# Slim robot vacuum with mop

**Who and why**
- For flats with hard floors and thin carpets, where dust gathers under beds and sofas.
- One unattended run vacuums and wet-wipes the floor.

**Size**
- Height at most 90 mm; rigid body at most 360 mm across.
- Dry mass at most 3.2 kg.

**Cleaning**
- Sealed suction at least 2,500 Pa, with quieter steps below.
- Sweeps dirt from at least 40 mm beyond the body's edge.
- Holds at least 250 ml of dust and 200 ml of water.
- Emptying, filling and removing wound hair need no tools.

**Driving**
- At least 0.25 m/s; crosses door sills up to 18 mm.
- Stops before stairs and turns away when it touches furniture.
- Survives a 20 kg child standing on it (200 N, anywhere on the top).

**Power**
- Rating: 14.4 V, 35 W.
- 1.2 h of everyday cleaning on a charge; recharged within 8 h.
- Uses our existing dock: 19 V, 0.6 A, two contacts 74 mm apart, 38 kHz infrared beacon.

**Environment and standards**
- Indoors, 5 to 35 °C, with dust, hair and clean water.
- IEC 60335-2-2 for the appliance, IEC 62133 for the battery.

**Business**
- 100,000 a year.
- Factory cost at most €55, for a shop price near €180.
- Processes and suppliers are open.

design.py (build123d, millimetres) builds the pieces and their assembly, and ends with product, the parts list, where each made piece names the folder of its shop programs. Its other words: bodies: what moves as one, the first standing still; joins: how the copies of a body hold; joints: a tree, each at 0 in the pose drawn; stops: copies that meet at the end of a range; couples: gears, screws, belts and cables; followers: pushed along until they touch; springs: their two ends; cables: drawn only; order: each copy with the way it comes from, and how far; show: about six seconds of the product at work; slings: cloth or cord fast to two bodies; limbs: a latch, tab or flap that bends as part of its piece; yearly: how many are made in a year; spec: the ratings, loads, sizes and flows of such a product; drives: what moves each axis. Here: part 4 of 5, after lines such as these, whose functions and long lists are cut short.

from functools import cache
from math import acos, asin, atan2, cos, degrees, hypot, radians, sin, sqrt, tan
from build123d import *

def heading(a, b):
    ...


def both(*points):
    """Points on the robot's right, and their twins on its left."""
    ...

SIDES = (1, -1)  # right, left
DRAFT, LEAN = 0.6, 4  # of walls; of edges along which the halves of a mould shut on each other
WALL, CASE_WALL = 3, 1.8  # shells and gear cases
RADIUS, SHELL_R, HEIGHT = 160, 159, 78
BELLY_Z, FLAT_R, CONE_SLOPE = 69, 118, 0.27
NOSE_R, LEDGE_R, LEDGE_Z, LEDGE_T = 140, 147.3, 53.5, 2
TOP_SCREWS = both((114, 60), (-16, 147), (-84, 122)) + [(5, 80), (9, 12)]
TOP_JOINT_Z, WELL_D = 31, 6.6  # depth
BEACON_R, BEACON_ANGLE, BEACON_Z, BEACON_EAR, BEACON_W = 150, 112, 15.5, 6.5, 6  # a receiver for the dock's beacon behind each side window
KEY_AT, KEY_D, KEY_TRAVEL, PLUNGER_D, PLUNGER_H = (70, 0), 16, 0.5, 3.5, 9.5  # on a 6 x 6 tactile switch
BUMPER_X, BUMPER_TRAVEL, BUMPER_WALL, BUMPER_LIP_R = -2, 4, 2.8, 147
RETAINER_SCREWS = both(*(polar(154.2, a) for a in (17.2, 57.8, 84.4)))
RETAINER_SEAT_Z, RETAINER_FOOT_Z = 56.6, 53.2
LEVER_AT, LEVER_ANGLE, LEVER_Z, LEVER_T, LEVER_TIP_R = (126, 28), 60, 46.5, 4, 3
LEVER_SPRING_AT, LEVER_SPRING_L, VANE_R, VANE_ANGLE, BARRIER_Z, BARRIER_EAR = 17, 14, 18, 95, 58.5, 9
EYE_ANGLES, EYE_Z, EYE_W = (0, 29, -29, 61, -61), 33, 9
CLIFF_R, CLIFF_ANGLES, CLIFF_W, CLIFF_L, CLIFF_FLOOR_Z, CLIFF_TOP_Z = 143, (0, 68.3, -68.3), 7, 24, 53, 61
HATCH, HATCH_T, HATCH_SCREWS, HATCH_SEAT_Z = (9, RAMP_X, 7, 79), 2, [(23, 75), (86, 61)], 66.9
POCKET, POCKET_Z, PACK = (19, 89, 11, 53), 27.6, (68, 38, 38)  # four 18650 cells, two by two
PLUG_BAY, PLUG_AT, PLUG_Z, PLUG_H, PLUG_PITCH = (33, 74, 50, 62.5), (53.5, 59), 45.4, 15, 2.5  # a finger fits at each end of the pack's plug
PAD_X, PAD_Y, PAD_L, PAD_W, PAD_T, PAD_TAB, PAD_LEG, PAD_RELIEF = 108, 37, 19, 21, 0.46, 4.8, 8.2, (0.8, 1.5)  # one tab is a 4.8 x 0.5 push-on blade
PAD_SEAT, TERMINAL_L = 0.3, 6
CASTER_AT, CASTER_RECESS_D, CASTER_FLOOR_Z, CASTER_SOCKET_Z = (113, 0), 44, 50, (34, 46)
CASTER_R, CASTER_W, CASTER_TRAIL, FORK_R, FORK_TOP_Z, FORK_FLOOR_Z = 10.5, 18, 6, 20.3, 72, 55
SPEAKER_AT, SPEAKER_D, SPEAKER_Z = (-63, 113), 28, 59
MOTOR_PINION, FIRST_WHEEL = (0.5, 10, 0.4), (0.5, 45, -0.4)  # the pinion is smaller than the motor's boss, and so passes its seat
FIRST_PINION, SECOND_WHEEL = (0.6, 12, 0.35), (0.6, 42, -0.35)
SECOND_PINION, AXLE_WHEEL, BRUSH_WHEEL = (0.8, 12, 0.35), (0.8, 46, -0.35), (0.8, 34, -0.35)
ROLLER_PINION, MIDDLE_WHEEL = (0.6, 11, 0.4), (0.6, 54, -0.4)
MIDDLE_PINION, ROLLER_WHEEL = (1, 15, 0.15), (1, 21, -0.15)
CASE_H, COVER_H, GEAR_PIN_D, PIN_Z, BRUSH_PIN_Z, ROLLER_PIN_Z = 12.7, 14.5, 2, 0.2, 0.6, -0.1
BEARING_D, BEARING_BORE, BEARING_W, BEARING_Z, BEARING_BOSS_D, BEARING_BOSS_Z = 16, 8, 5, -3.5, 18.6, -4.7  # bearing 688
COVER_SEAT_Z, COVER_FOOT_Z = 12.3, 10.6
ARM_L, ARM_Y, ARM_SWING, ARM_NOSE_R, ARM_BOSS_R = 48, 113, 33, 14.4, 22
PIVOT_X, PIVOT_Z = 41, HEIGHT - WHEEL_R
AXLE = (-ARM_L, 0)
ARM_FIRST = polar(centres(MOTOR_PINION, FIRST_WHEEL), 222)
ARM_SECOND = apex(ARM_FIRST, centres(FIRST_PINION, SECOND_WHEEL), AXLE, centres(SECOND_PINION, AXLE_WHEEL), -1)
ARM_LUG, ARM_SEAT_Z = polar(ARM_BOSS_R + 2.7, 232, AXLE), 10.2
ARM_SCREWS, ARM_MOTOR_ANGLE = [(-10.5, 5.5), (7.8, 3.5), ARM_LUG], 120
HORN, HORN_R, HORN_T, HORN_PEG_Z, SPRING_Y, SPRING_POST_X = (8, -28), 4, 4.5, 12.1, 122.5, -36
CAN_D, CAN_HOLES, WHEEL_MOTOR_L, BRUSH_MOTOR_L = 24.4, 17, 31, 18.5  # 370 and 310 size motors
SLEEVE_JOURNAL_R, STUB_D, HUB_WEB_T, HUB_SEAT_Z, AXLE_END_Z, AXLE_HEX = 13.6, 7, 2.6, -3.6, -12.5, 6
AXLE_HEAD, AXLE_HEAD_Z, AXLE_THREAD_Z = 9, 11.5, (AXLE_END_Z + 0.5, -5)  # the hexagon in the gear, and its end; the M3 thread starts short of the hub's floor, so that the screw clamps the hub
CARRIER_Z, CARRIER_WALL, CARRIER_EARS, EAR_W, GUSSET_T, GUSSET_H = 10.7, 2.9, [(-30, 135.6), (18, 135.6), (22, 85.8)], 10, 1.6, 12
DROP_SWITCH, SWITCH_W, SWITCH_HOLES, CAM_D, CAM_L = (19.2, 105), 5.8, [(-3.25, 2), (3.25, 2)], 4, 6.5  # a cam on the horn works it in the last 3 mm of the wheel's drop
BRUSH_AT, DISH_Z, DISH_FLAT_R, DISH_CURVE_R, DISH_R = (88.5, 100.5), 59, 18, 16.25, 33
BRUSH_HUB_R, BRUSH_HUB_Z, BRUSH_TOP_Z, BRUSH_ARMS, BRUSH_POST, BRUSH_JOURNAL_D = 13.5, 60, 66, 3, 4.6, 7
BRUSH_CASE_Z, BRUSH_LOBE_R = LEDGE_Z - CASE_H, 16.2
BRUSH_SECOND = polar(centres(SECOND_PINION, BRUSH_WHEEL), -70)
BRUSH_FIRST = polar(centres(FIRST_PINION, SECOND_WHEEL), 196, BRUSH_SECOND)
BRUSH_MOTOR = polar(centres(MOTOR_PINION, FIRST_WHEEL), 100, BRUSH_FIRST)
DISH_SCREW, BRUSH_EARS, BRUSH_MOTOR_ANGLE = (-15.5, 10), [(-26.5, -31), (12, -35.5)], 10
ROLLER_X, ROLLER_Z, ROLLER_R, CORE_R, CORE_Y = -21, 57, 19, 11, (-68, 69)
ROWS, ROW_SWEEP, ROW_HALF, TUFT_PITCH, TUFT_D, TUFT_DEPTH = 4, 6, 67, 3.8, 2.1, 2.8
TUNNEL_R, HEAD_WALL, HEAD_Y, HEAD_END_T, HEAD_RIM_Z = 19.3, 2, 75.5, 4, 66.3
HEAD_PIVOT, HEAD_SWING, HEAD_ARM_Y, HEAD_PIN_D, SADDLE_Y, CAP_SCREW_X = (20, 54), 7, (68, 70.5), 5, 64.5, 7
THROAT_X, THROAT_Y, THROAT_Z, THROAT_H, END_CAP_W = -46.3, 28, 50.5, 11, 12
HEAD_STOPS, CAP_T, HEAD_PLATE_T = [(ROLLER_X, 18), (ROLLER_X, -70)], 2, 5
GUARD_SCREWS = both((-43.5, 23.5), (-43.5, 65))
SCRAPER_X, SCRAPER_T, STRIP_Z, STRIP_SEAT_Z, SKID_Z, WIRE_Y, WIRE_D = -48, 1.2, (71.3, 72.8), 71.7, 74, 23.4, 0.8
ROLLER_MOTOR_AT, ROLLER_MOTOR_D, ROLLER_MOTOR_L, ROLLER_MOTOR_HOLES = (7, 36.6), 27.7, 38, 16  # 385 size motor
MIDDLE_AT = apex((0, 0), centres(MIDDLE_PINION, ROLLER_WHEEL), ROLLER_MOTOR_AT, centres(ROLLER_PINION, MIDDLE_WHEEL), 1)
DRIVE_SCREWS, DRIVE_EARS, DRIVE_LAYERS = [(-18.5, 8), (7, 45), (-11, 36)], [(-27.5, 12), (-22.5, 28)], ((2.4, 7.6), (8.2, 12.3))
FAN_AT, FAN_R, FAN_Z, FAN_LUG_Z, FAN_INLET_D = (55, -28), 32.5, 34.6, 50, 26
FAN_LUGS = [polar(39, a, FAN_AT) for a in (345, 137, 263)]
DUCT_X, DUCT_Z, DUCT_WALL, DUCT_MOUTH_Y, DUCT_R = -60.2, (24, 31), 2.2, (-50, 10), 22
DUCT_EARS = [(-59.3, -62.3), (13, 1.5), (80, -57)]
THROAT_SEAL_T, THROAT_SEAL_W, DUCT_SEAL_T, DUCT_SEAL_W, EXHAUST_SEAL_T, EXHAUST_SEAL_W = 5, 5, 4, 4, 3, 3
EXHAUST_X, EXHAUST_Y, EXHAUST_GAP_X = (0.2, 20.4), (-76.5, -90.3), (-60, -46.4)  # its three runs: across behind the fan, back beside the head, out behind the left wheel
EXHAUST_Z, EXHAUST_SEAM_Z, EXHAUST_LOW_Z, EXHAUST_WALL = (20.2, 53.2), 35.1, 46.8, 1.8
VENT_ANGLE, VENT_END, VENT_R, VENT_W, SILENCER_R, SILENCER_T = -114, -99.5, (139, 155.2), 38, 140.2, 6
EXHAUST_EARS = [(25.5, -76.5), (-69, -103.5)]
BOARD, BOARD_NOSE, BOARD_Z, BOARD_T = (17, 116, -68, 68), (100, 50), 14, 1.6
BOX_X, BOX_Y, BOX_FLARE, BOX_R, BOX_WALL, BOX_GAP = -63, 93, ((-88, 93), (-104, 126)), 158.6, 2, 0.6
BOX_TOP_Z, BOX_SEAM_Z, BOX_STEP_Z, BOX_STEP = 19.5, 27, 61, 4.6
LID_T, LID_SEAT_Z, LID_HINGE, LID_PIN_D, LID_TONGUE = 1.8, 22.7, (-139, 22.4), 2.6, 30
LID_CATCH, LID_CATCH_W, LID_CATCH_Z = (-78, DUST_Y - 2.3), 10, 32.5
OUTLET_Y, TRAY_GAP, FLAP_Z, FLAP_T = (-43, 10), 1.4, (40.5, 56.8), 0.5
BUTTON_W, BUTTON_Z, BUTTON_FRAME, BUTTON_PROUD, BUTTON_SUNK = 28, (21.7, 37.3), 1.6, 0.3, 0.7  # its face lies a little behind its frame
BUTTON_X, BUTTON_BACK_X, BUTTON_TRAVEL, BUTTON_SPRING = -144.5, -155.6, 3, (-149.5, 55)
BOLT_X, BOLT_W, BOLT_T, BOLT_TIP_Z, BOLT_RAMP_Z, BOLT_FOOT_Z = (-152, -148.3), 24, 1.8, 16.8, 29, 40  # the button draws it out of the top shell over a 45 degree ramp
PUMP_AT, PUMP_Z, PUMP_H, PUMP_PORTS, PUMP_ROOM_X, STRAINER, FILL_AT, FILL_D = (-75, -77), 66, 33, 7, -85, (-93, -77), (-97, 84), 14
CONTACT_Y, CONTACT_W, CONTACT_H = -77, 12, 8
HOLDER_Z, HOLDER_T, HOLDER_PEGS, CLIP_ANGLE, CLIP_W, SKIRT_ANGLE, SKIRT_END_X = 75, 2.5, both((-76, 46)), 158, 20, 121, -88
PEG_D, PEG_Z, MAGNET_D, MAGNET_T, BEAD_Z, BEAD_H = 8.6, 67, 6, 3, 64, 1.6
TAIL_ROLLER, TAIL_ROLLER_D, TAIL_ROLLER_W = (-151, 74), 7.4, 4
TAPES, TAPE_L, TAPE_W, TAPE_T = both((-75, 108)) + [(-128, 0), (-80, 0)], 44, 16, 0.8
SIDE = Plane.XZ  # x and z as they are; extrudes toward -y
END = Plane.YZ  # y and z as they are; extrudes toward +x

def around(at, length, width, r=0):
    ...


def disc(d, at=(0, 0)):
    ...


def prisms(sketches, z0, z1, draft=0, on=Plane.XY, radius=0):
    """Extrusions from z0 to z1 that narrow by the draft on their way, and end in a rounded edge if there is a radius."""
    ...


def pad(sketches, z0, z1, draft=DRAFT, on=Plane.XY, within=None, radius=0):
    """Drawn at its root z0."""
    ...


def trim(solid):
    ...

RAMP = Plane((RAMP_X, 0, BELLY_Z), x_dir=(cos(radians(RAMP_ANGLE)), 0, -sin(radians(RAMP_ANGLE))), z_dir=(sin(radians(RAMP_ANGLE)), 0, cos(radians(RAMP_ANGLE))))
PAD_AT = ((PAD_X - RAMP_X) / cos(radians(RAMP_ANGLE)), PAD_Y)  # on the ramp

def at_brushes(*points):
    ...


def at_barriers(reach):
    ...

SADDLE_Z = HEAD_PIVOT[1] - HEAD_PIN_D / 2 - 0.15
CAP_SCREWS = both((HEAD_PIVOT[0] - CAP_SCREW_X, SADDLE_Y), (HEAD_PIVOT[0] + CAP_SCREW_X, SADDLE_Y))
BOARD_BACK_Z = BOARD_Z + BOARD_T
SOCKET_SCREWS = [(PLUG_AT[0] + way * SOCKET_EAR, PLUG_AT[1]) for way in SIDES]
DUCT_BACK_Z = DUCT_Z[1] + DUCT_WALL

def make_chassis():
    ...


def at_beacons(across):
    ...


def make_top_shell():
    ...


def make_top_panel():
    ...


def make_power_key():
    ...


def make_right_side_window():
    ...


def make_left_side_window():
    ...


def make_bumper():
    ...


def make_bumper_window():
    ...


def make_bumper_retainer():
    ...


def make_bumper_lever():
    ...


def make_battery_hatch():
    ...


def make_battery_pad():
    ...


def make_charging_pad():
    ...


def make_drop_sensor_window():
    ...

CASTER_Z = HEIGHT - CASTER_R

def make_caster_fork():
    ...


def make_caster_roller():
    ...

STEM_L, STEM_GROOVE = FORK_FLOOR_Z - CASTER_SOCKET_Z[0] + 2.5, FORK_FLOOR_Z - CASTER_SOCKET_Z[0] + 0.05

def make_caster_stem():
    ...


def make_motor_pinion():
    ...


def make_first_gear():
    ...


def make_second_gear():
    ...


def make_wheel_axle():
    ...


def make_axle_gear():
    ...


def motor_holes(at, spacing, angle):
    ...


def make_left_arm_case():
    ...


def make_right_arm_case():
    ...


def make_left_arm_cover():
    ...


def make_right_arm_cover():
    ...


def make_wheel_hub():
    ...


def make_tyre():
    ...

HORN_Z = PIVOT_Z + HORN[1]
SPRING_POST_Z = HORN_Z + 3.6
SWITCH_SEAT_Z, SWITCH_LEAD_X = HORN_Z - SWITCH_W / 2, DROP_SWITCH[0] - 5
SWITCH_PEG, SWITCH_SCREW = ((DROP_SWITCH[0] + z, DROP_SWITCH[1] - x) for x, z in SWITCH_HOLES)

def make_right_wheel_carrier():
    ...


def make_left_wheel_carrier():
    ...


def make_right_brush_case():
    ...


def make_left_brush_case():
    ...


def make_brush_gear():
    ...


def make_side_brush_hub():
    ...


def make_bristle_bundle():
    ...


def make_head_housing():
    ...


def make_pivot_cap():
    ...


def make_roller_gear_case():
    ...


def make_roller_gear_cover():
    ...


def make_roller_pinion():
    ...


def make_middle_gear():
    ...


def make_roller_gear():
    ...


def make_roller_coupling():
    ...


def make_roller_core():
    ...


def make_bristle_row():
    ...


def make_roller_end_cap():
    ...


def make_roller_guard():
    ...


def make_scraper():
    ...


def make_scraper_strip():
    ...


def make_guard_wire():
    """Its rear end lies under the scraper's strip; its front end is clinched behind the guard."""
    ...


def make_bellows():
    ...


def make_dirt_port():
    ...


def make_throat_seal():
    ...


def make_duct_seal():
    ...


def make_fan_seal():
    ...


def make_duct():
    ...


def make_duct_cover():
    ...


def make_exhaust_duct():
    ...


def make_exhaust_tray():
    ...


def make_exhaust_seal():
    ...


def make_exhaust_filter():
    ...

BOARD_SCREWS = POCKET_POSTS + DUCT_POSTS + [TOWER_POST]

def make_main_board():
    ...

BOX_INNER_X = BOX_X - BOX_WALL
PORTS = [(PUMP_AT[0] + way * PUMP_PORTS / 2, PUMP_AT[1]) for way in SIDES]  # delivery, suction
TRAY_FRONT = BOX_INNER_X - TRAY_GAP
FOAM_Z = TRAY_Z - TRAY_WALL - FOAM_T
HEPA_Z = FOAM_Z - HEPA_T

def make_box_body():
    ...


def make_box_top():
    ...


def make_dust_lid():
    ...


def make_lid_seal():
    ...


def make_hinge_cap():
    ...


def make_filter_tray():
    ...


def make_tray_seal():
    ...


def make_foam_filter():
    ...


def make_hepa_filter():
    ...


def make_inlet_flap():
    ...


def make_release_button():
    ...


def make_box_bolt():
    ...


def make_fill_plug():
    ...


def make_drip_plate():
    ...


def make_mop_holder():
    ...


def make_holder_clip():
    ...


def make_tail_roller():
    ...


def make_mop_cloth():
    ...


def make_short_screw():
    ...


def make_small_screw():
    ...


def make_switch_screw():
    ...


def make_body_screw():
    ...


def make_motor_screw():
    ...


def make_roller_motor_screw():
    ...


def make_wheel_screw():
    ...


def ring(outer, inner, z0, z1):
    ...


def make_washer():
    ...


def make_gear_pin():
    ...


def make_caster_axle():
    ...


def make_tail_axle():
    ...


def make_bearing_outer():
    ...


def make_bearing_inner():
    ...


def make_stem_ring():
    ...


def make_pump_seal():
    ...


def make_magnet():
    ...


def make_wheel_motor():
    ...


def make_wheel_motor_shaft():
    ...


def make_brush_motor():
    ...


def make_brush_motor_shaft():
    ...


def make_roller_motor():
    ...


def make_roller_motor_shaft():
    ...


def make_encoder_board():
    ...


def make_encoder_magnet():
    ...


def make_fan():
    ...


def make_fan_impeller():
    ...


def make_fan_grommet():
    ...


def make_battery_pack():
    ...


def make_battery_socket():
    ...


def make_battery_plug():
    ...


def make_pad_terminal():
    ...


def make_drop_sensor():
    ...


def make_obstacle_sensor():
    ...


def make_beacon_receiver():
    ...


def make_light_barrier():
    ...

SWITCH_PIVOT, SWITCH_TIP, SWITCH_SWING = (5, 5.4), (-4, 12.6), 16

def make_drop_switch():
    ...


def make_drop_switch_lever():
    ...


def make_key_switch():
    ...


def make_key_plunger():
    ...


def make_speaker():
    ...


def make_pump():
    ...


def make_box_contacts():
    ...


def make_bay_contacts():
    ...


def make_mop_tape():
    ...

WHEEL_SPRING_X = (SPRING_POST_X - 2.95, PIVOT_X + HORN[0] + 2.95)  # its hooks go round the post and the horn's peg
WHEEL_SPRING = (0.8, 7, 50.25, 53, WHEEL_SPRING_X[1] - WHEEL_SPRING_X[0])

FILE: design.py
BUMPER_SPRING = (0.4, 5, 9, 18.5, LEVER_SPRING_L - 0.05)
RELEASE_SPRING = (0.5, 6, 7, 19.5, BUTTON_SPRING[1] - BOLT_FOOT_Z)


def coil(wire, outer, coils, free, fitted):
    return ring(outer, outer - 2 * wire, 0, fitted)


def make_wheel_spring():
    wire, outer, coils, free, fitted = WHEEL_SPRING
    reach = outer - wire
    with BuildPart() as spring:
        pad(disc(outer) - disc(outer - 2 * wire), reach - wire / 2, fitted - reach + wire / 2, 0)
        pad(around((0, 0), 1.2 * wire, reach), reach - wire / 2, reach + wire, 0)
        pad(around((0, 0), reach, 1.2 * wire), fitted - reach + wire / 2, fitted - reach - wire, 0)
        for z, plane in ((reach / 2, SIDE), (fitted - reach / 2, END)):  # the hooks stand at right angles
            pad(disc(outer, (0, z)) - disc(outer - 2 * wire, (0, z)), -wire / 2, wire / 2, 0, plane)
        trim(prisms(around((0, 0), 10, 10), 0, fitted)[0])
    return spring.part


def make_bumper_spring():
    return coil(*BUMPER_SPRING)


def make_release_spring():
    return coil(*RELEASE_SPRING)


# Places

OVER = Rot(180, 0, 0)  # turned over, for what goes in from the inside
HAND = {1: "right", -1: "left"}
ARM = {side: Plane((PIVOT_X, side * ARM_Y, PIVOT_Z), x_dir=(1, 0, 0), z_dir=(0, side, 0)).location for side in SIDES}
BRUSH = {side: Pos(BRUSH_AT[0], side * BRUSH_AT[1], BRUSH_CASE_Z) for side in SIDES}
DRIVE = Plane((ROLLER_X, HEAD_Y, ROLLER_Z), x_dir=(1, 0, 0), z_dir=(0, 1, 0)).location
ROLLER = Pos(ROLLER_X, 0, ROLLER_Z)
CASTER = Pos(*CASTER_AT)
LEVER = {side: Pos(LEVER_AT[0], side * LEVER_AT[1], LEVER_Z) * Rot(0, 0, side * LEVER_ANGLE) * Rot(90 - 90 * side, 0, 0) for side in SIDES}
FRONT_WALL = END.location
DRAFTED = Rot(0, -DRAFT, 0)  # as the front walls of box and tray lean
SWITCH = {side: Plane((DROP_SWITCH[0], side * DROP_SWITCH[1], HORN_Z), x_dir=(0, -side, 0), z_dir=(1, 0, 0)).location for side in SIDES}
PADS = [RAMP.location * Pos(PAD_AT[0], side * PAD_Y, -PAD_SEAT) * Rot(0, 0, 90 - 90 * side) for side in SIDES]
TERMINAL = {side: RAMP.location * Pos(PAD_AT[0], side * (PAD_Y - (PAD_W - PAD_T) / 2), -WALL - TERMINAL_L - 0.02) for side in SIDES}  # pushed home against the floor, it holds its end of the pad down


def on_arm(side, at, z=0):
    return ARM[side] * Pos(at[0], -side * at[1], z)


def on_brush(side, at, z=0):
    return BRUSH[side] * Pos(at[0], side * at[1], z)


def train(frame, way, centres_, meshes):
    """The places of a train's gears from its output back to the motor, each turned so that its teeth fall in the gaps of the one before."""
    centres_, angles = [(x, way * y) for x, y in centres_], [0]
    for a, b, (wheel, pinion) in zip(centres_, centres_[1:], meshes):
        line = heading(a, b)
        angles.append(line + 180 + 180 / pinion[1] - (angles[-1] - line) * wheel[1] / pinion[1])
    return [frame * Pos(*at) * Rot(0, 0, angle) for at, angle in zip(centres_, angles)]


WHEEL_MESHES = [(AXLE_WHEEL, SECOND_PINION), (SECOND_WHEEL, FIRST_PINION), (FIRST_WHEEL, MOTOR_PINION)]
BRUSH_MESHES = [(BRUSH_WHEEL, SECOND_PINION)] + WHEEL_MESHES[1:]
ROLLER_MESHES = [(ROLLER_WHEEL, MIDDLE_PINION), (MIDDLE_WHEEL, ROLLER_PINION)]
WHEEL_TRAIN = {side: train(ARM[side], -side, [AXLE, ARM_SECOND, ARM_FIRST, (0, 0)], WHEEL_MESHES) for side in SIDES}  # 60 to 1
BRUSH_TRAIN = {side: train(BRUSH[side], side, [(0, 0), BRUSH_SECOND, BRUSH_FIRST, BRUSH_MOTOR], BRUSH_MESHES) for side in SIDES}  # 45 to 1
ROLLER_TRAIN = train(DRIVE, 1, [(0, 0), MIDDLE_AT, ROLLER_MOTOR_AT], ROLLER_MESHES)  # 6.9 to 1
TRAINS = [*WHEEL_TRAIN.values(), *BRUSH_TRAIN.values()]

WASHERS = {
    "fan": [Pos(*at, FAN_LUG_Z - 2.5) * OVER for at in FAN_LUGS],
    "levers": [Pos(*at, LEVER_Z - LEVER_T / 2 - 0.15) * OVER for at in both(LEVER_AT)],
    **{f"{HAND[side]} post": [Pos(SPRING_POST_X, side * SPRING_Y, SPRING_POST_Z)] for side in SIDES},
    **{f"{HAND[side]} horn": [on_arm(side, HORN, HORN_PEG_Z)] for side in SIDES},
}
SHORT_SCREWS = {
    **{use: [place * Pos(0, 0, 0.5) for place in places] for use, places in WASHERS.items()},
    "hatch": [Pos(*at, HATCH_SEAT_Z) for at in HATCH_SCREWS],
    "caps": [Pos(*at, SADDLE_Z - CAP_T) * OVER for at in CAP_SCREWS],
    "board": [Pos(*at, BOARD_Z) * OVER for at in BOARD_SCREWS],
    "roller case": [DRIVE * Pos(*at, 2) for at in DRIVE_EARS],
    "guard": [Pos(*at, STRIP_SEAT_Z) for at in GUARD_SCREWS],
    "barriers": [Pos(*at, BARRIER_Z - 2) * OVER for at in at_barriers(BARRIER_EAR)],
    "socket": [Pos(*at, PLUG_Z - 2) * OVER for at in SOCKET_SCREWS],
    "beacons": [Pos(*at, BEACON_Z + 2) for at in at_beacons(BEACON_EAR)],
    **{f"{HAND[side]} arm": [on_arm(side, at, ARM_SEAT_Z) for at in ARM_SCREWS] for side in SIDES},
}
SMALL_SCREWS = {
    "retainer": [Pos(*at, RETAINER_SEAT_Z) for at in RETAINER_SCREWS],
    "duct": [Pos(*at, DUCT_BACK_Z - 2.5) * OVER for at in DUCT_EARS],
    "roller cover": [DRIVE * Pos(*at, COVER_SEAT_Z) for at in DRIVE_SCREWS],
    "exhaust": [Pos(*at, EXHAUST_SEAM_Z - 2.5) * OVER for at in EXHAUST_EARS],
}
BODY_SCREWS = {
    "top": [Pos(*at, TOP_JOINT_Z + 2.2) for at in TOP_SCREWS],
    "carriers": [Pos(*at, PIVOT_Z - 2.2) * OVER for at in both(*CARRIER_EARS)],
    "brush cases": [Pos(*at, LEDGE_Z - 2) * OVER for at in at_brushes(*BRUSH_EARS)],
    "dishes": [Pos(*at, LEDGE_Z + 2) for at in at_brushes(DISH_SCREW)],
}
WHEEL_SCREWS = [on_arm(side, AXLE, AXLE_END_Z - 2.4) * OVER for side in SIDES]
MOTOR_SCREWS = {
    **{f"{HAND[side]} arm": [on_arm(side, at, CASE_WALL) for at in motor_holes((0, 0), CAN_HOLES, ARM_MOTOR_ANGLE)] for side in SIDES},
    **{f"{HAND[side]} brush": [on_brush(side, at, CASE_WALL) for at in motor_holes(BRUSH_MOTOR, CAN_HOLES, BRUSH_MOTOR_ANGLE)] for side in SIDES},
}
GEAR_PINS = {
    **{f"{HAND[side]} arm": [on_arm(side, at, PIN_Z) for at in (ARM_FIRST, ARM_SECOND)] for side in SIDES},
    **{f"{HAND[side]} brush": [on_brush(side, at, BRUSH_PIN_Z) for at in (BRUSH_FIRST, BRUSH_SECOND)] for side in SIDES},
    "middle gear": [DRIVE * Pos(*MIDDLE_AT, 0)],
    "roller gear": [DRIVE * Pos(0, 0, ROLLER_PIN_Z)],
}
BEARINGS = [on_arm(side, AXLE, BEARING_Z) for side in SIDES] + [DRIVE * Pos(0, 0, BEARING_Z), ROLLER * SIDE.location * Pos(0, 0, -CORE_Y[0] - BEARING_W)]
EYES = [Rot(0, 0, a) * Pos(NOSE_R, 0, EYE_Z) for a in EYE_ANGLES]
BEACONS = [Rot(0, 0, side * BEACON_ANGLE) * Pos(BEACON_R, 0, BEACON_Z) for side in SIDES]
CLIFFS = [Rot(0, 0, a) * Pos(CLIFF_R, 0, CLIFF_FLOOR_Z) for a in CLIFF_ANGLES]
BARRIERS = [Pos(LEVER_AT[0], side * LEVER_AT[1], BARRIER_Z) * Rot(0, 0, side * (LEVER_ANGLE + VANE_ANGLE)) * Pos(VANE_R, 0, 0) for side in SIDES]
WHEEL_SPRINGS = [Pos(WHEEL_SPRING_X[0], side * SPRING_Y, HORN_Z) * Rot(0, 90, 0) * Rot(0, 0, 90) for side in SIDES]
BUMPER_SPRINGS = [LEVER[side] * Pos(LEVER_SPRING_AT, 2.5, 0) * Rot(-90, 0, 0) for side in SIDES]
RELEASE_SPRING_AT = Pos(BUTTON_SPRING[0], 0, BOLT_FOOT_Z)


def every(groups):
    return [place for places in groups.values() for place in places]


if __name__ == "__main__":
    short_screw, small_screw, body_screw, motor_screw, roller_motor_screw, washer = make_short_screw(), make_small_screw(), make_body_screw(), make_motor_screw(), make_roller_motor_screw(), make_washer()
    pinion, first_gear, second_gear, axle_gear, brush_gear = make_motor_pinion(), make_first_gear(), make_second_gear(), make_axle_gear(), make_brush_gear()
    hub, tyre, brush_hub, bundle, row, lever, cap, wire, clip = make_wheel_hub(), make_tyre(), make_side_brush_hub(), make_bristle_bundle(), make_bristle_row(), make_bumper_lever(), make_pivot_cap(), make_guard_wire(), make_holder_clip()
    assembly = Compound(children=[
        Location() * make_chassis(),  # Chassis-1
        Location() * make_top_shell(),  # Top shell-1
        Location() * make_top_panel(),  # Top panel-1
        Pos(*KEY_AT) * make_power_key(),  # Power key-1
        Location() * make_right_side_window(),  # Right side window-1
        Location() * make_left_side_window(),  # Left side window-1
        Location() * make_bumper(),  # Bumper-1
        Location() * make_bumper_window(),  # Bumper window-1
        Location() * make_bumper_retainer(),  # Bumper retainer-1
        *[LEVER[side] * lever for side in SIDES],  # Bumper lever
        *[place * make_bumper_spring() for place in BUMPER_SPRINGS],  # Bumper spring
        *[place * make_light_barrier() for place in BARRIERS],  # Light barrier
        *[place * make_obstacle_sensor() for place in EYES],  # Obstacle sensor
        *[place * make_beacon_receiver() for place in BEACONS],  # Beacon receiver
        *[place * make_drop_sensor() for place in CLIFFS],  # Drop sensor
        *[place * Pos(0, 0, CLIFF_TOP_Z - 2.5 - CLIFF_FLOOR_Z) * make_drop_sensor_window() for place in CLIFFS],  # Drop sensor window

        Location() * make_battery_hatch(),  # Battery hatch-1
        Pos(sum(POCKET[:2]) / 2, sum(POCKET[2:]) / 2, POCKET_Z) * make_battery_pack(),  # Battery pack-1
        Pos(sum(POCKET[:2]) / 2, sum(POCKET[2:]) / 2, BELLY_Z - HATCH_T - 2) * make_battery_pad(),  # Battery pad-1
        Pos(*PLUG_AT, PLUG_Z) * make_battery_socket(),  # Battery socket-1
        Pos(*PLUG_AT, PLUG_Z) * make_battery_plug(),  # Battery plug-1
        *[place * make_charging_pad() for place in PADS],  # Charging pad
        *[TERMINAL[side] * make_pad_terminal() for side in SIDES],  # Pad terminal
        Pos(*SPEAKER_AT, SPEAKER_Z) * make_speaker(),  # Speaker-1
        Pos(0, 0, BOARD_BACK_Z) * OVER * make_main_board(),  # Main board-1
        Pos(*KEY_AT, BOARD_Z) * OVER * make_key_switch(),  # Key switch-1
        Pos(*KEY_AT, BOARD_Z) * OVER * make_key_plunger(),  # Key plunger-1
        CASTER * make_caster_fork(),  # Caster fork-1
        CASTER * Pos(0, 0, FORK_FLOOR_Z) * make_caster_stem(),  # Caster stem-1
        CASTER * Pos(0, 0, FORK_FLOOR_Z - STEM_GROOVE - 0.36) * make_stem_ring(),  # Stem ring-1
        CASTER * Pos(-CASTER_TRAIL, 0, CASTER_Z) * SIDE.location * make_caster_roller(),  # Caster roller-1
        CASTER * Pos(-CASTER_TRAIL, 13, CASTER_Z) * SIDE.location * make_caster_axle(),  # Caster axle-1
        Location() * make_right_wheel_carrier(),  # Right wheel carrier-1
        Location() * make_left_wheel_carrier(),  # Left wheel carrier-1
        ARM[1] * make_right_arm_case(),  # Right arm case-1
        ARM[-1] * make_left_arm_case(),  # Left arm case-1
        ARM[1] * make_right_arm_cover(),  # Right arm cover-1
        ARM[-1] * make_left_arm_cover(),  # Left arm cover-1
        *[ARM[side] * Rot(0, 0, -side * ARM_MOTOR_ANGLE) * make_wheel_motor() for side in SIDES],  # Wheel motor
        *[WHEEL_TRAIN[side][3] * make_wheel_motor_shaft() for side in SIDES],  # Wheel motor shaft
        *[ARM[side] * Rot(0, 0, 90 + 90 * side) * make_encoder_board() for side in SIDES],  # Encoder board
        *[ARM[side] * make_encoder_magnet() for side in SIDES],  # Encoder magnet
        *[places[3] * pinion for places in TRAINS],  # Motor pinion
        *[places[2] * first_gear for places in TRAINS],  # First gear
        *[places[1] * second_gear for places in TRAINS],  # Second gear
        *[WHEEL_TRAIN[side][0] * axle_gear for side in SIDES],  # Axle gear
        *[WHEEL_TRAIN[side][0] * make_wheel_axle() for side in SIDES],  # Wheel axle
        *[WHEEL_TRAIN[side][0] * hub for side in SIDES],  # Wheel hub
        *[WHEEL_TRAIN[side][0] * tyre for side in SIDES],  # Tyre
        *[place * make_wheel_spring() for place in WHEEL_SPRINGS],  # Wheel spring
        *[SWITCH[side] * make_drop_switch() for side in SIDES],  # Drop switch
        *[SWITCH[side] * make_drop_switch_lever() for side in SIDES],  # Drop switch lever
        BRUSH[1] * make_right_brush_case(),  # Right brush case-1
        BRUSH[-1] * make_left_brush_case(),  # Left brush case-1
        *[on_brush(side, BRUSH_MOTOR) * Rot(0, 0, side * BRUSH_MOTOR_ANGLE) * make_brush_motor() for side in SIDES],  # Brush motor
        *[BRUSH_TRAIN[side][3] * make_brush_motor_shaft() for side in SIDES],  # Brush motor shaft
        *[BRUSH[side] * brush_gear for side in SIDES],  # Brush gear
        *[Pos(*at) * brush_hub for at in both(BRUSH_AT)],  # Side brush hub
        *[Pos(*at) * Rot(0, 0, 360 * k / BRUSH_ARMS) * bundle for at in both(BRUSH_AT) for k in range(BRUSH_ARMS)],  # Bristle bundle
        Location() * make_head_housing(),  # Head housing-1
        *[Pos(HEAD_PIVOT[0], side * SADDLE_Y, SADDLE_Z) * cap for side in SIDES],  # Pivot cap
        Location() * make_bellows(),  # Bellows-1
        Location() * make_dirt_port(),  # Dirt port-1
        Pos(DUCT_X - THROAT_SEAL_T, 0, THROAT_Z) * FRONT_WALL * make_throat_seal(),  # Throat seal-1
        DRIVE * make_roller_gear_case(),  # Roller gear case-1
        DRIVE * make_roller_gear_cover(),  # Roller gear cover-1
        DRIVE * Pos(*ROLLER_MOTOR_AT) * make_roller_motor(),  # Roller motor-1
        ROLLER_TRAIN[2] * make_roller_motor_shaft(),  # Roller motor shaft-1
        *[DRIVE * Pos(*at, CASE_WALL) * roller_motor_screw for at in motor_holes(ROLLER_MOTOR_AT, ROLLER_MOTOR_HOLES, 0)],  # Roller motor screw
        ROLLER_TRAIN[2] * make_roller_pinion(),  # Roller pinion-1
        ROLLER_TRAIN[1] * make_middle_gear(),  # Middle gear-1
        ROLLER_TRAIN[0] * make_roller_gear(),  # Roller gear-1
        ROLLER_TRAIN[0] * make_roller_coupling(),  # Roller coupling-1
        ROLLER * make_roller_core(),  # Roller core-1
        *[ROLLER * Rot(0, 360 * k / ROWS, 0) * row for k in range(ROWS)],  # Bristle row
        ROLLER * make_roller_end_cap(),  # Roller end cap-1
        Location() * make_roller_guard(),  # Roller guard-1
        Location() * make_scraper(),  # Scraper-1
        Location() * make_scraper_strip(),  # Scraper strip-1
        *[Pos(0, side * WIRE_Y, 0) * wire for side in SIDES],  # Guard wire
        Pos(*FAN_AT, FAN_Z) * make_fan(),  # Fan-1
        Pos(*FAN_AT, FAN_Z) * make_fan_impeller(),  # Fan impeller-1
        *[Pos(*at, FAN_LUG_Z) * make_fan_grommet() for at in FAN_LUGS],  # Fan grommet
        Pos(*FAN_AT, DUCT_BACK_Z) * make_fan_seal(),  # Fan seal-1
        Location() * make_duct(),  # Duct-1
        Location() * make_duct_cover(),  # Duct cover-1
        Pos(DUCT_X - DUCT_SEAL_T, sum(DUCT_MOUTH_Y) / 2, sum(DUCT_Z) / 2) * FRONT_WALL * make_duct_seal(),  # Duct seal-1
        Location() * make_exhaust_duct(),  # Exhaust duct-1
        Location() * make_exhaust_tray(),  # Exhaust tray-1
        Pos(EXHAUST_X[1], 0, 0) * FRONT_WALL * make_exhaust_seal(),  # Exhaust seal-1
        Rot(0, 0, VENT_ANGLE) * Pos(SILENCER_R, 0, 0) * FRONT_WALL * make_exhaust_filter(),  # Exhaust filter-1
        Location() * make_box_body(),  # Box body-1
        Location() * make_box_top(),  # Box top-1
        Location() * make_dust_lid(),  # Dust lid-1
        Pos(0, 0, BOX_TOP_Z + 0.1 + LID_T) * make_lid_seal(),  # Lid seal-1
        Location() * make_hinge_cap(),  # Hinge cap-1
        Location() * make_filter_tray(),  # Filter tray-1
        Pos(TRAY_FRONT, 0, LID_SEAT_Z) * DRAFTED * FRONT_WALL * make_tray_seal(),  # Tray seal-1
        Pos(0, 0, FOAM_Z) * make_foam_filter(),  # Foam filter-1
        Pos(0, 0, HEPA_Z) * make_hepa_filter(),  # HEPA filter-1
        Pos(BOX_INNER_X, 0, BOX_SEAM_Z) * DRAFTED * Pos(-FLAP_T - 0.03, 0, sum(FLAP_Z) / 2 - BOX_SEAM_Z) * FRONT_WALL * make_inlet_flap(),  # Inlet flap-1
        Location() * make_release_button(),  # Release button-1
        Location() * make_box_bolt(),  # Box bolt-1
        RELEASE_SPRING_AT * make_release_spring(),  # Release spring-1
        Pos(*FILL_AT, BOX_TOP_Z) * make_fill_plug(),  # Fill plug-1
        Pos(*PUMP_AT, PUMP_Z) * make_pump(),  # Pump-1
        *[Pos(*at, PUMP_Z + 0.625) * make_pump_seal() for at in PORTS],  # Pump seal
        Location() * make_drip_plate(),  # Drip plate-1
        Pos(BOX_X, CONTACT_Y, BOX_SEAM_Z) * make_box_contacts(),  # Box contacts-1
        Pos(BOX_X, CONTACT_Y, BOX_SEAM_Z) * make_bay_contacts(),  # Bay contacts-1
        Location() * make_mop_holder(),  # Mop holder-1
        *[Pos(*at, z) * make_magnet() for z in (PEG_Z - MAGNET_T, PEG_Z + 0.05) for at in HOLDER_PEGS],  # Magnet
        *[Rot(0, 0, side * CLIP_ANGLE) * clip for side in SIDES],  # Holder clip
        Pos(TAIL_ROLLER[0], 0, TAIL_ROLLER[1]) * SIDE.location * make_tail_roller(),  # Tail roller-1
        Pos(TAIL_ROLLER[0], 5, TAIL_ROLLER[1]) * SIDE.location * make_tail_axle(),  # Tail axle-1
        *[Pos(*at, HOLDER_Z - TAPE_T) * make_mop_tape() for at in TAPES],  # Mop tape
        Pos(0, 0, HOLDER_Z) * make_mop_cloth(),  # Mop cloth-1
        *[place * make_bearing_outer() for place in BEARINGS],  # Bearing outer
        *[place * make_bearing_inner() for place in BEARINGS],  # Bearing inner
        *[place * make_gear_pin() for place in every(GEAR_PINS)],  # Gear pin
        *[place * washer for place in every(WASHERS)],  # Washer
        *[place * short_screw for place in every(SHORT_SCREWS)],  # Short screw
        *[place * small_screw for place in every(SMALL_SCREWS)],  # Small screw
        *[Pos(*at, SWITCH_SEAT_Z + SWITCH_W) * make_switch_screw() for at in both(SWITCH_SCREW)],  # Switch screw
        *[place * body_screw for place in every(BODY_SCREWS)],  # Body screw
        *[place * make_wheel_screw() for place in WHEEL_SCREWS],  # Wheel screw
        *[place * motor_screw for place in every(MOTOR_SCREWS)],  # Motor screw
    ])


# The product

UP, DOWN, AHEAD, BACK, RIGHT, LEFT = [0, 0, 1], [0, 0, -1], [1, 0, 0], [-1, 0, 0], [0, 1, 0], [0, -1, 0]
NUMBER = {1: 1, -1: 2}
OUTBOARD, INBOARD = {1: RIGHT, -1: LEFT}, {1: LEFT, -1: RIGHT}
BLACK, GREY, WHITE, SMOKED, DARK, NATURAL = "#2e2e30 plastic", "#48484a plastic", "#ececee plastic", "#63666b plastic", "#17171b plastic", "#efece0 plastic"


def copies(name, first, last=None):
    return [f"{name}-{k}" for k in (range(first, last + 1) if last else range(1, first + 1))]


def used(name, groups, use):
    uses = [key for key, places in groups.items() for _ in places]
    return [f"{name}-{k + 1}" for k, key in enumerate(uses) if key == use]


washers = lambda use: used("Washer", WASHERS, use)
short_screws = lambda use: used("Short screw", SHORT_SCREWS, use)
small_screws = lambda use: used("Small screw", SMALL_SCREWS, use)
body_screws = lambda use: used("Body screw", BODY_SCREWS, use)
motor_screws = lambda use: used("Motor screw", MOTOR_SCREWS, use)
gear_pins = lambda use: used("Gear pin", GEAR_PINS, use)


def spot(place, x=0, y=0, z=0):
    return [round(v, 3) for v in (place * Pos(x, y, z)).position]


def put(names, way=None, travel=40, **more):
    return {"put": [names] if isinstance(names, str) else names, **({"from": way, "travel": travel} if way else {}), **more}


def group(name, *steps):
    return {"group": name, "steps": list(steps)}


def hinge(name, on, at, axis, moves=None, **more):
    return {"name": name, "type": "hinge", "on": on, "moves": moves or name, "at": list(at), "axis": axis, **more}


def gearing(names, on, places, axis, gears, meshes):
    """The hinges and meshes of a train; names, places and gears run from its output back to the motor."""
    return ([hinge(name, on, spot(place), axis) for name, place in zip(names, places)],
            [{"follows": names[k + 1], "drive": names[k], "ratio": -wheel[1] / pinion[1], "between": [gears[k + 1], gears[k]]} for k, (wheel, pinion) in enumerate(meshes)])


def made(material, finish, *names, **more):
    return {name: {"folder": name.lower().replace(" ", "_"), "material": material, "finish": finish, **more} for name in names}


def bought(name, finish, material, grams, **more):
    return {"bought": name, "finish": finish, "material": material, "grams": grams, **more}


def face_threads(d, pitch, spacing):
    return [{"male": False, "d": d, "pitch": pitch, "from": [way * spacing / 2, 0, 0], "to": [way * spacing / 2, 0, -3.5]} for way in SIDES]


WHEEL_MOTOR, BRUSH_MOTOR_NAME, ROLLER_MOTOR = "brushed DC motor 370, 12 V 4 W, 5600 rpm", "brushed DC motor 310, 12 V 1.2 W, 6500 rpm", "brushed DC motor 385, 12 V 8 W, 9000 rpm"
KEY_SWITCH, LEVER_SWITCH = "tactile switch 6 x 6 x 9.5, 24 V 50 mA", "lever microswitch 30 V 0.1 A"
BLOWER = "brushless blower motor with impeller and driver, 14.4 V 22 W, 3000 Pa at 24500 rpm"

pieces = {
    **made("ABS", GREY, "Chassis", "Battery hatch", "Bumper retainer"),
    **made("ABS", WHITE, "Top shell", "Bumper", "Power key"),
    **made("PC", WHITE, "Top panel"),
    **made("PC", DARK, "Bumper window", "Right side window", "Left side window"),  # dark to the eye, clear to infrared
    **made("PC", "clear", "Drop sensor window"),
    **made("ABS", BLACK, "Right wheel carrier", "Left wheel carrier", "Right arm case", "Left arm case", "Right arm cover", "Left arm cover", "Wheel hub", "Right brush case", "Left brush case",
           "Head housing", "Roller gear case", "Roller gear cover", "Roller guard", "Scraper strip", "Dirt port", "Duct", "Duct cover", "Exhaust duct", "Exhaust tray", "Filter tray", "Holder clip"),
    **made("ABS", SMOKED, "Box body", "Box top", "Dust lid", "Hinge cap", "Drip plate", "Mop holder"),
    **made("acetal (POM)", NATURAL, "Motor pinion", "Second gear", "Roller pinion", "Roller gear", "Roller coupling", "Bumper lever", "Box bolt"),
    **made("PA6", NATURAL, "First gear", "Axle gear", "Brush gear", "Middle gear"),
    **made("acetal (POM)", BLACK, "Caster fork", "Pivot cap", "Roller end cap", "Tail roller"),
    **made("PA6", BLACK, "Caster roller", "Side brush hub"),
    **made("ABS", "#5c5c5e plastic", "Roller core"),
    **made("ABS", "#b4b4b6 plastic", "Release button"),
    **made("TPE", "black rubber", "Tyre", "Scraper", "Bellows"),  # the bellows is of 20 Shore A
    **made("silicone", "grey rubber", "Fill plug"),
    **made("foam", "black foam", "Throat seal", "Duct seal", "Fan seal", "Exhaust seal", "Exhaust filter", "Lid seal", "Tray seal", "Battery pad", "Foam filter"),
    **made("rubber EPDM", "black rubber", "Inlet flap"),
    **made("felt", "#9b9b9b fabric", "Mop cloth"),
    **made("brass C260", "nickel", "Charging pad", set=True),
    **made("cold-heading steel C10C", "zinc steel", "Caster stem"),
    **made("cold-heading steel C10C", "zinc steel", "Wheel axle", threads=[{"male": False, "d": 3, "pitch": 0.5, "from": [0, 0, AXLE_THREAD_Z[0]], "to": [0, 0, AXLE_THREAD_Z[1]]}]),
    **made("stainless steel 304", "stainless steel", "Guard wire", set=True),
    **made("stainless steel 304", "stainless steel", "Release spring"),
    **made("spring steel", "zinc steel", "Wheel spring", "Bumper spring"),
    **made("FR4", "green", "Main board"),
    "Wheel motor": bought(WHEEL_MOTOR, "zinc steel", "steel", 57, threads=face_threads(3, 0.5, CAN_HOLES)),
    "Wheel motor shaft": bought(WHEEL_MOTOR, "steel", "steel", 1),
    "Brush motor": bought(BRUSH_MOTOR_NAME, "zinc steel", "steel", 29, threads=face_threads(3, 0.5, CAN_HOLES)),
    "Brush motor shaft": bought(BRUSH_MOTOR_NAME, "steel", "steel", 0.6),
    "Roller motor": bought(ROLLER_MOTOR, "zinc steel", "steel", 80, threads=face_threads(2.5, 0.45, ROLLER_MOTOR_HOLES)),
    "Roller motor shaft": bought(ROLLER_MOTOR, "steel", "steel", 1.7),
    "Encoder board": bought("two-channel Hall encoder board for a 370 motor, 3.3 V", "green plastic", "FR4", 2),
    "Encoder magnet": bought("multipole encoder magnet 12 x 2.8", "dark grey plastic", "ferrite", 1.3),
    "Fan": bought(BLOWER, BLACK, "PBT-GF30", 125),
    "Fan impeller": bought(BLOWER, NATURAL, "PBT-GF30", 10),
    "Fan grommet": bought("damping grommet 4 x 6 x 8", "black rubber", "rubber", 0.3),
    "Battery pack": bought("lithium-ion pack 4S1P 18650, 14.4 V 2600 mAh, with protection board and thermistor", "#2a62b8 plastic", "lithium-ion cells", 205),
    "Battery plug": bought("keyed five-pole plug, 2.5 mm pitch, 3 A a pole", NATURAL, "PA6", 1),
    "Battery socket": bought("keyed five-pole panel socket, 2.5 mm pitch, 3 A a pole", NATURAL, "PA6", 1.2),
    "Pad terminal": bought("push-on receptacle 4.8 x 0.5", "nickel", "brass", 0.3),
    "Drop sensor": bought("snap-in infrared reflective drop sensor 3.3 V, lamp on a lead of its own", GREY, "PC", 2),
    "Obstacle sensor": bought("infrared obstacle sensor and beacon receiver 3.3 V, analogue and beacon outputs, lamp on a lead of its own", DARK, "PC", 1.5),
    "Beacon receiver": bought("infrared receiver 38 kHz, 3.3 V, open-collector output, in a holder", DARK, "PC", 0.8),
    "Light barrier": bought("slotted light barrier 3.3 V", DARK, "PC", 1),
    "Drop switch": bought(LEVER_SWITCH, DARK, "PBT-GF30", 1),
    "Drop switch lever": bought(LEVER_SWITCH, "stainless steel", "stainless steel", 0.1),
    "Key switch": bought(KEY_SWITCH, DARK, "PA6", 0.3),
    "Key plunger": bought(KEY_SWITCH, DARK, "PA6", 0.1),
    "Speaker": bought("loudspeaker 28 mm, 8 ohm 0.5 W", "zinc steel", "steel", 7),
    "Pump": bought("micro diaphragm pump with check valves, 5 V 0.5 W", NATURAL, "PP", 14),
    "Box contacts": bought("two-pole contact plate 5 V 1 A", DARK, "PA6", 1),
    "Bay contacts": bought("two-pole spring pin connector 5 V 1 A", DARK, "PA6", 1),
    "HEPA filter": bought("pleated HEPA filter 100 x 30 x 8 with a foam edge", "white paper", "paper", 8),
    "Bristle bundle": bought("bundle of nylon bristles 3.6 x 2", BLACK, "PA6", 0.4),
    "Bristle row": bought("nylon bristle of 0.2 mm, in 31 stapled tufts of 2.1 mm", DARK, "PA6", 1.5, flexible=True),
    "Mop tape": bought("hook and loop tape 16 mm", "black fabric", "fabric", 0.4),
    "Bearing outer": {"bought": "BEARING 688"},
    "Bearing inner": {"bought": "BEARING 688"},
    "Gear pin": {"bought": "ISO2338 2x14"},
    "Caster axle": bought("grooved pin 2.5 x 26", "zinc steel", "steel", 1),
    "Tail axle": {"bought": "ISO2338 1.5x10", "material": "stainless steel 304"},
    "Stem ring": bought("rubber grip ring 3.2 x 0.7", "black rubber", "rubber", 0.01),
    "Pump seal": {"bought": "ORING 3x1", "material": "rubber EPDM"},
    "Magnet": {"bought": "MAGNET 6x3"},
    "Washer": {"bought": "ISO7089 M2.5"},
    "Short screw": {"bought": "TAPPING 2.2x6.5", "finish": "blackened steel"},
    "Small screw": {"bought": "TAPPING 2.2x9.5", "finish": "blackened steel"},
    "Switch screw": {"bought": "TAPPING 2.2x13", "finish": "blackened steel"},
    "Body screw": {"bought": "TAPPING 2.9x9.5", "finish": "blackened steel"},
    "Motor screw": {"bought": "ISO7045 M3x4"},  # as deep as the motors allow; these and the next have a locking patch
    "Roller motor screw": {"bought": "ISO7045 M2.5x4"},
    "Wheel screw": {"bought": "ISO7045 M3x8"},  # with a locking patch too
}

bodies = {
    "chassis": ["Chassis-1"],
    "bumper": ["Bumper-1", "Bumper window-1", "Bumper retainer-1", *small_screws("retainer")],
    "key": ["Power key-1", "Key plunger-1"],
    "caster": ["Caster fork-1", "Caster stem-1", "Stem ring-1", "Caster axle-1"],
    "caster roller": ["Caster roller-1"],
    "head": ["Head housing-1", "Roller gear case-1", "Roller gear cover-1", "Roller motor-1", *copies("Roller motor screw", 2), "Bearing outer-3", "Bearing inner-4", "Roller end cap-1",
             "Roller guard-1", "Scraper-1", "Scraper strip-1", *copies("Guard wire", 2), *gear_pins("middle gear"), *gear_pins("roller gear"),
             *short_screws("roller case"), *short_screws("guard"), *small_screws("roller cover")],
    "roller": ["Roller core-1", *copies("Bristle row", ROWS), "Roller gear-1", "Roller coupling-1", "Bearing inner-3", "Bearing outer-4"],
    "middle gear": ["Middle gear-1"],
    "roller rotor": ["Roller motor shaft-1", "Roller pinion-1"],
    "fan": ["Fan impeller-1"],
    "box": ["Box body-1", "Box top-1", "Hinge cap-1", "Filter tray-1", "Tray seal-1", "Foam filter-1", "HEPA filter-1", "Inlet flap-1", "Release spring-1", "Fill plug-1", "Pump-1", *copies("Pump seal", 2), "Drip plate-1", "Box contacts-1",
            "Mop holder-1", *copies("Magnet", 4), *copies("Holder clip", 2), "Tail axle-1", *copies("Mop tape", len(TAPES)), "Mop cloth-1"],
    "dust lid": ["Dust lid-1", "Lid seal-1"],
    "release": ["Release button-1"],
    "bolt": ["Box bolt-1"],
    "tail roller": ["Tail roller-1"],
}

joins = [
    ["Top panel-1", "Top shell-1", "glue"],  # by double-sided tape
    ["Battery plug-1", "Battery socket-1", "press"], ["Battery pad-1", "Battery hatch-1", "glue"],
    ["Right side window-1", "Top shell-1", "glue"], ["Left side window-1", "Top shell-1", "glue"], ["Bumper window-1", "Bumper-1", "glue"],  # each on its ledge, with an acrylic that cures by light
    ["Speaker-1", "Chassis-1", "glue"], *([name, "Chassis-1", "stake"] for name in copies("Charging pad", 2)),
    *([sensor, "Chassis-1", "snap"] for sensor in copies("Drop sensor", 3)), *([f"Pad terminal-{n}", f"Charging pad-{n}", "press"] for n in (1, 2)),
    *([window, sensor, "glue"] for window, sensor in zip(copies("Drop sensor window", 3), copies("Drop sensor", 3))),
    ["Key switch-1", "Main board-1", "solder"], ["Power key-1", "Key plunger-1", "press"],
    ["Caster stem-1", "Caster fork-1", "press"], ["Caster axle-1", "Caster fork-1", "press"],
    ["Throat seal-1", "Dirt port-1", "glue"], ["Bellows-1", "Dirt port-1", "glue"], ["Bellows-1", "Head housing-1", "glue"], ["Roller coupling-1", "Roller gear-1", "press"],
    ["Bearing outer-3", "Roller gear case-1", "press"], ["Bearing inner-3", "Roller gear-1", "press"], ["Roller pinion-1", "Roller motor shaft-1", "press"],
    [*gear_pins("middle gear"), "Roller gear case-1", "press"], [*gear_pins("roller gear"), "Roller gear cover-1", "press"],
    ["Bearing outer-4", "Roller core-1", "press"], ["Bearing inner-4", "Roller end cap-1", "press"],
    *([row, "Roller core-1", "press"] for row in copies("Bristle row", ROWS)),
    ["Roller guard-1", "Head housing-1", "snap"], *([wire, "Roller guard-1", "stake"] for wire in copies("Guard wire", 2)),
    # The welds are ultrasonic, and are drawn as made, with their energy directors melted
    ["Duct cover-1", "Duct-1", "weld"], ["Duct seal-1", "Duct-1", "glue"], ["Fan seal-1", "Duct-1", "glue"], ["Exhaust tray-1", "Exhaust duct-1", "weld"], ["Exhaust seal-1", "Exhaust duct-1", "glue"],
    ["Box top-1", "Box body-1", "weld"], ["Hinge cap-1", "Box top-1", "weld"], ["Drip plate-1", "Box body-1", "weld"], ["Lid seal-1", "Dust lid-1", "glue"], ["Inlet flap-1", "Box body-1", "glue"],
    ["Box contacts-1", "Box body-1", "glue"], ["HEPA filter-1", "Filter tray-1", "press"], ["Tray seal-1", "Filter tray-1", "glue"], ["Fill plug-1", "Box top-1", "press"], ["Tail axle-1", "Mop holder-1", "glue"],
    *(join for n in (1, 2) for join in ([f"Magnet-{n}", "Box body-1", "glue"], [f"Magnet-{n + 2}", "Mop holder-1", "glue"], [f"Magnet-{n + 2}", f"Magnet-{n}", "magnet"])),
    *(join for clip in copies("Holder clip", 2) for join in ([clip, "Mop holder-1", "weld"], [clip, "Box body-1", "snap"])),
    *(join for tape in copies("Mop tape", len(TAPES)) for join in ([tape, "Mop holder-1", "glue"], ["Mop cloth-1", tape, "sew"])),  # the cloth only clings to the hooks, and peels off for washing
]

roller_hinges, couples = gearing(["roller", "middle gear", "roller rotor"], "head", ROLLER_TRAIN, RIGHT, ["Roller gear-1", "Middle gear-1", "Roller pinion-1"], ROLLER_MESHES)
LATCH_BEND, LATCH_ROOT_Z = 5, BOX_TOP_Z + 0.1 + LID_T
limbs = [{"name": f"{HAND[side]} latch", "of": "Dust lid-1", "at": [LID_CATCH[0], side * (LID_CATCH[1] - 1), LATCH_ROOT_Z], "axis": [side, 0, 0], "range": [0, LATCH_BEND],
          "box": [[LID_CATCH[0] - LID_CATCH_W / 2 - 1, side * LID_CATCH[1] - 3, LATCH_ROOT_Z + 0.01], [LID_CATCH[0] + LID_CATCH_W / 2 + 1, side * LID_CATCH[1] + 3, LID_CATCH_Z + 4]]} for side in SIDES]
joints = [
    # The bumper also floats 2 mm to either side: a knock on a flank drives it 2 mm back on the slopes of its guide windows, and turns that side's lever 7 degrees. Only the straight travel is a joint
    {"name": "bumper", "type": "slide", "on": "chassis", "moves": "bumper", "at": [RADIUS, 0, LEDGE_Z], "axis": BACK, "range": [0, BUMPER_TRAVEL]},
    {"name": "key", "type": "slide", "on": "chassis", "moves": "key", "at": [*KEY_AT, BOARD_Z - 3], "axis": UP, "range": [0, KEY_TRAVEL], "holds_by": "hand"},  # the switch's dome brings it back
    hinge("caster", "chassis", (*CASTER_AT, CASTER_FLOOR_Z), UP),
    hinge("caster roller", "caster", (CASTER_AT[0] - CASTER_TRAIL, 0, CASTER_Z), RIGHT),
    hinge("head", "chassis", (HEAD_PIVOT[0], 0, HEAD_PIVOT[1]), RIGHT, range=[0, HEAD_SWING], holds_by="load"),  # it rides on the floor
    *roller_hinges,
    hinge("fan", "chassis", (*FAN_AT, FAN_LUG_Z), DOWN),
    {"name": "box", "type": "slide", "on": "chassis", "moves": "box", "at": [BOX_X, 0, BOX_STEP_Z], "axis": BACK, "range": [0, 110], "comes_out": True, "after": {"release": BUTTON_TRAVEL}, "holds_by": ["Box bolt-1", "Top shell-1"]},
    {"name": "release", "type": "slide", "on": "box", "moves": "release", "at": [BUTTON_BACK_X, 0, sum(BUTTON_Z) / 2], "axis": AHEAD, "range": [0, BUTTON_TRAVEL]},  # the bolt's spring brings it back
    {"name": "bolt", "type": "slide", "on": "box", "moves": "bolt", "at": [BUTTON_SPRING[0], 0, BOLT_RAMP_Z], "axis": UP, "range": [0, BUTTON_TRAVEL]},
    # The lid is opened with the box in the hand, and its latches give way by themselves as it is pulled
    hinge("dust lid", "box", (LID_HINGE[0], 0, LID_HINGE[1]), RIGHT, range=[0, 90], after={"release": BUTTON_TRAVEL, "box": 110, "right latch": LATCH_BEND, "left latch": LATCH_BEND}, holds_by=["Dust lid-1", "Box top-1"], lifted=True),
    hinge("tail roller", "box", (TAIL_ROLLER[0], 0, TAIL_ROLLER[1]), RIGHT),
]
stops = [
    {"joint": "bumper", "at": 0, "between": ["Bumper retainer-1", "Chassis-1"]}, {"joint": "bumper", "at": BUMPER_TRAVEL, "between": ["Bumper retainer-1", "Chassis-1"]},
    *({"joint": "key", "at": at, "between": ["Key plunger-1", "Key switch-1"]} for at in (0, KEY_TRAVEL)),
    {"joint": "head", "at": 0, "between": ["Head housing-1", "Top shell-1"]}, {"joint": "head", "at": HEAD_SWING, "between": ["Head housing-1", "Chassis-1"]},
    *({"joint": "release", "at": at, "between": ["Release button-1", "Box body-1"]} for at in (0, BUTTON_TRAVEL)),
    {"joint": "bolt", "at": 0, "between": ["Box bolt-1", "Box top-1"]}, {"joint": "bolt", "at": BUTTON_TRAVEL, "between": ["Box bolt-1", "Box body-1"]},
]
springs = [{"copy": "Release spring-1", "from": ["bolt", spot(RELEASE_SPRING_AT)], "to": ["box", spot(RELEASE_SPRING_AT, z=RELEASE_SPRING[4])]}]
followers = [{"joint": "bolt", "between": ["Box bolt-1", "Release button-1"], "toward": -1}]
drives = [
    {"joint": "roller", "by": ["Roller motor-1", "Roller motor shaft-1"], "rated": 0.045, "peak": 0.2, "speed": 7200},
    {"joint": "fan", "by": ["Fan-1", "Fan impeller-1"], "rated": 0.0066, "peak": 0.014, "speed": 147000},
]
wheel_steps, brush_steps = [], []

for side in SIDES:
    hand, n, out, inward = HAND[side], NUMBER[side], OUTBOARD[side], INBOARD[side]
    arm, wheel, brush, lever = (f"{hand} {what}" for what in ("arm", "wheel", "brush", "lever"))
    case_, cover_, carrier_, brush_case_ = (f"{hand.title()} {what}-1" for what in ("arm case", "arm cover", "wheel carrier", "brush case"))
    wheel_gears = [f"Axle gear-{n}", f"Second gear-{n}", f"First gear-{n}", f"Motor pinion-{n}"]
    brush_gears = [f"Brush gear-{n}", f"Second gear-{n + 2}", f"First gear-{n + 2}", f"Motor pinion-{n + 2}"]
    wheel_motor, brush_motor = [f"Wheel motor-{n}", f"Wheel motor shaft-{n}"], [f"Brush motor-{n}", f"Brush motor shaft-{n}"]
    bundles = copies("Bristle bundle", BRUSH_ARMS * (n - 1) + 1, BRUSH_ARMS * n)
    stages = lambda name: [name, f"{name} second gear", f"{name} first gear", f"{name} rotor"]

    bodies[lever], bodies[f"{hand} drop switch"] = [f"Bumper lever-{n}"], [f"Drop switch lever-{n}"]
    bodies[arm] = [case_, cover_, wheel_motor[0], f"Encoder board-{n}", f"Bearing outer-{n}", *gear_pins(arm), *motor_screws(arm), *short_screws(arm), *washers(f"{hand} horn"), *short_screws(f"{hand} horn")]
    bodies |= {name: [gear] for name, gear in zip(stages(wheel) + stages(brush), wheel_gears + brush_gears)}
    bodies[wheel] += [f"Wheel axle-{n}", f"Wheel hub-{n}", f"Tyre-{n}", f"Bearing inner-{n}", f"Wheel screw-{n}"]
    bodies[f"{wheel} rotor"] += [wheel_motor[1], f"Encoder magnet-{n}"]
    bodies[brush] += [f"Side brush hub-{n}", *bundles]
    bodies[f"{brush} rotor"] += [brush_motor[1]]

    joins += [
        [f"Tyre-{n}", f"Wheel hub-{n}", "overmould"], [f"Bearing outer-{n}", case_, "press"], [wheel_gears[0], f"Wheel axle-{n}", "overmould"], [f"Bearing inner-{n}", f"Wheel axle-{n}", "press"], *([pin, case_, "press"] for pin in gear_pins(arm)),
        [wheel_gears[3], wheel_motor[1], "press"], [f"Encoder magnet-{n}", wheel_motor[1], "glue"], [f"Encoder board-{n}", wheel_motor[0], "solder"],
        [brush_gears[3], brush_motor[1], "press"], *([pin, brush_case_, "press"] for pin in gear_pins(brush)), [f"Side brush hub-{n}", brush_gears[0], "snap"],
        *([f"Side brush hub-{n}", b, "overmould"] for b in bundles),
    ]

    joints += [hinge(lever, "chassis", spot(LEVER[side]), [0, 0, side], range=[0, 11]),
               hinge(f"{hand} drop switch", "chassis", spot(SWITCH[side], x=SWITCH_PIVOT[0], z=SWITCH_PIVOT[1]), [0, 0, side], range=[0, SWITCH_SWING]),
               hinge(arm, "chassis", spot(ARM[side]), RIGHT, range=[0, ARM_SWING], holds_by="load")]
    for hinges, meshes in (gearing(stages(wheel), arm, WHEEL_TRAIN[side], RIGHT, wheel_gears, WHEEL_MESHES), gearing(stages(brush), "chassis", BRUSH_TRAIN[side], [0, 0, -side], brush_gears, BRUSH_MESHES)):
        joints += hinges
        couples += meshes
    stops += [{"joint": arm, "at": at, "between": [case_, carrier_]} for at in (0, ARM_SWING)]
    followers += [{"joint": lever, "between": [f"Bumper lever-{n}", "Bumper-1"], "toward": -1}, {"joint": f"{hand} drop switch", "between": [f"Drop switch lever-{n}", case_], "toward": -1}]
    springs += [{"copy": f"Wheel spring-{n}", "from": ["chassis", spot(WHEEL_SPRINGS[n - 1])], "to": [arm, spot(WHEEL_SPRINGS[n - 1], z=WHEEL_SPRING[4])]},
                {"copy": f"Bumper spring-{n}", "from": [lever, spot(BUMPER_SPRINGS[n - 1])], "to": ["chassis", spot(BUMPER_SPRINGS[n - 1], z=BUMPER_SPRING[4])]}]
    drives += [{"joint": wheel, "by": wheel_motor, "rated": 0.14, "peak": 0.6, "speed": 520}, {"joint": brush, "by": brush_motor, "rated": 0.03, "peak": 0.12, "speed": 870}]

    wheel_steps += [
        group(f"{wheel} and tyre", put(f"Wheel hub-{n}"), put(f"Tyre-{n}", in_place="poured")),  # injected round the hub
        group(f"{wheel} axle", put(f"Wheel axle-{n}"), put(wheel_gears[0], out)),  # the gear is injected round the axle
        group(f"{wheel} motor", put(wheel_motor), put(wheel_gears[3], out), put(f"Encoder board-{n}", inward), put(f"Encoder magnet-{n}", inward)),
        group(arm, put(case_), put([f"Bearing outer-{n}", f"Bearing inner-{n}"], out), put(gear_pins(arm), out), put(f"@{wheel} motor", inward, 60), put(motor_screws(arm), out),
              *(put(gear, out) for gear in wheel_gears[2:0:-1]), put(f"@{wheel} axle", out), put(cover_, out), put(short_screws(arm), out), put(f"Wheel spring-{n}", out), put(washers(f"{hand} horn"), out), put(short_screws(f"{hand} horn"), out),
              put(f"@{wheel} and tyre", inward, 70), put(f"Wheel screw-{n}", inward, 60)),
        group(f"{wheel} module", put(carrier_), put([f"Drop switch-{n}", f"Drop switch lever-{n}"], UP), put(f"Switch screw-{n}", UP), put(f"@{arm}", UP, 50), put(washers(f"{hand} post"), UP), put(short_screws(f"{hand} post"), UP)),
        put(f"@{wheel} module", DOWN, 90),
    ]
    brush_steps += [
        group(f"{brush} motor", put(brush_motor), put(brush_gears[3], UP)),
        group(f"{brush} drive", put(brush_case_), put(gear_pins(brush), UP), put(f"@{brush} motor", DOWN), put(motor_screws(brush), UP), *(put(gear, UP) for gear in brush_gears[2::-1])),
        put(f"@{brush} drive", DOWN, 70),
        group(brush, put(bundles), put(f"Side brush hub-{n}", UP)),  # it is moulded over the bristles
    ]

ROLLER_TILT, GUARD_TILT, HATCH_TILT = 8, 13, 6
order = [
    put("Chassis-1"),
    put(copies("Charging pad", 2), list(RAMP.z_dir)), put(copies("Pad terminal", 2), list(-RAMP.z_dir), 60), put(copies("Drop sensor", 3), UP), put(copies("Drop sensor window", 3), UP),
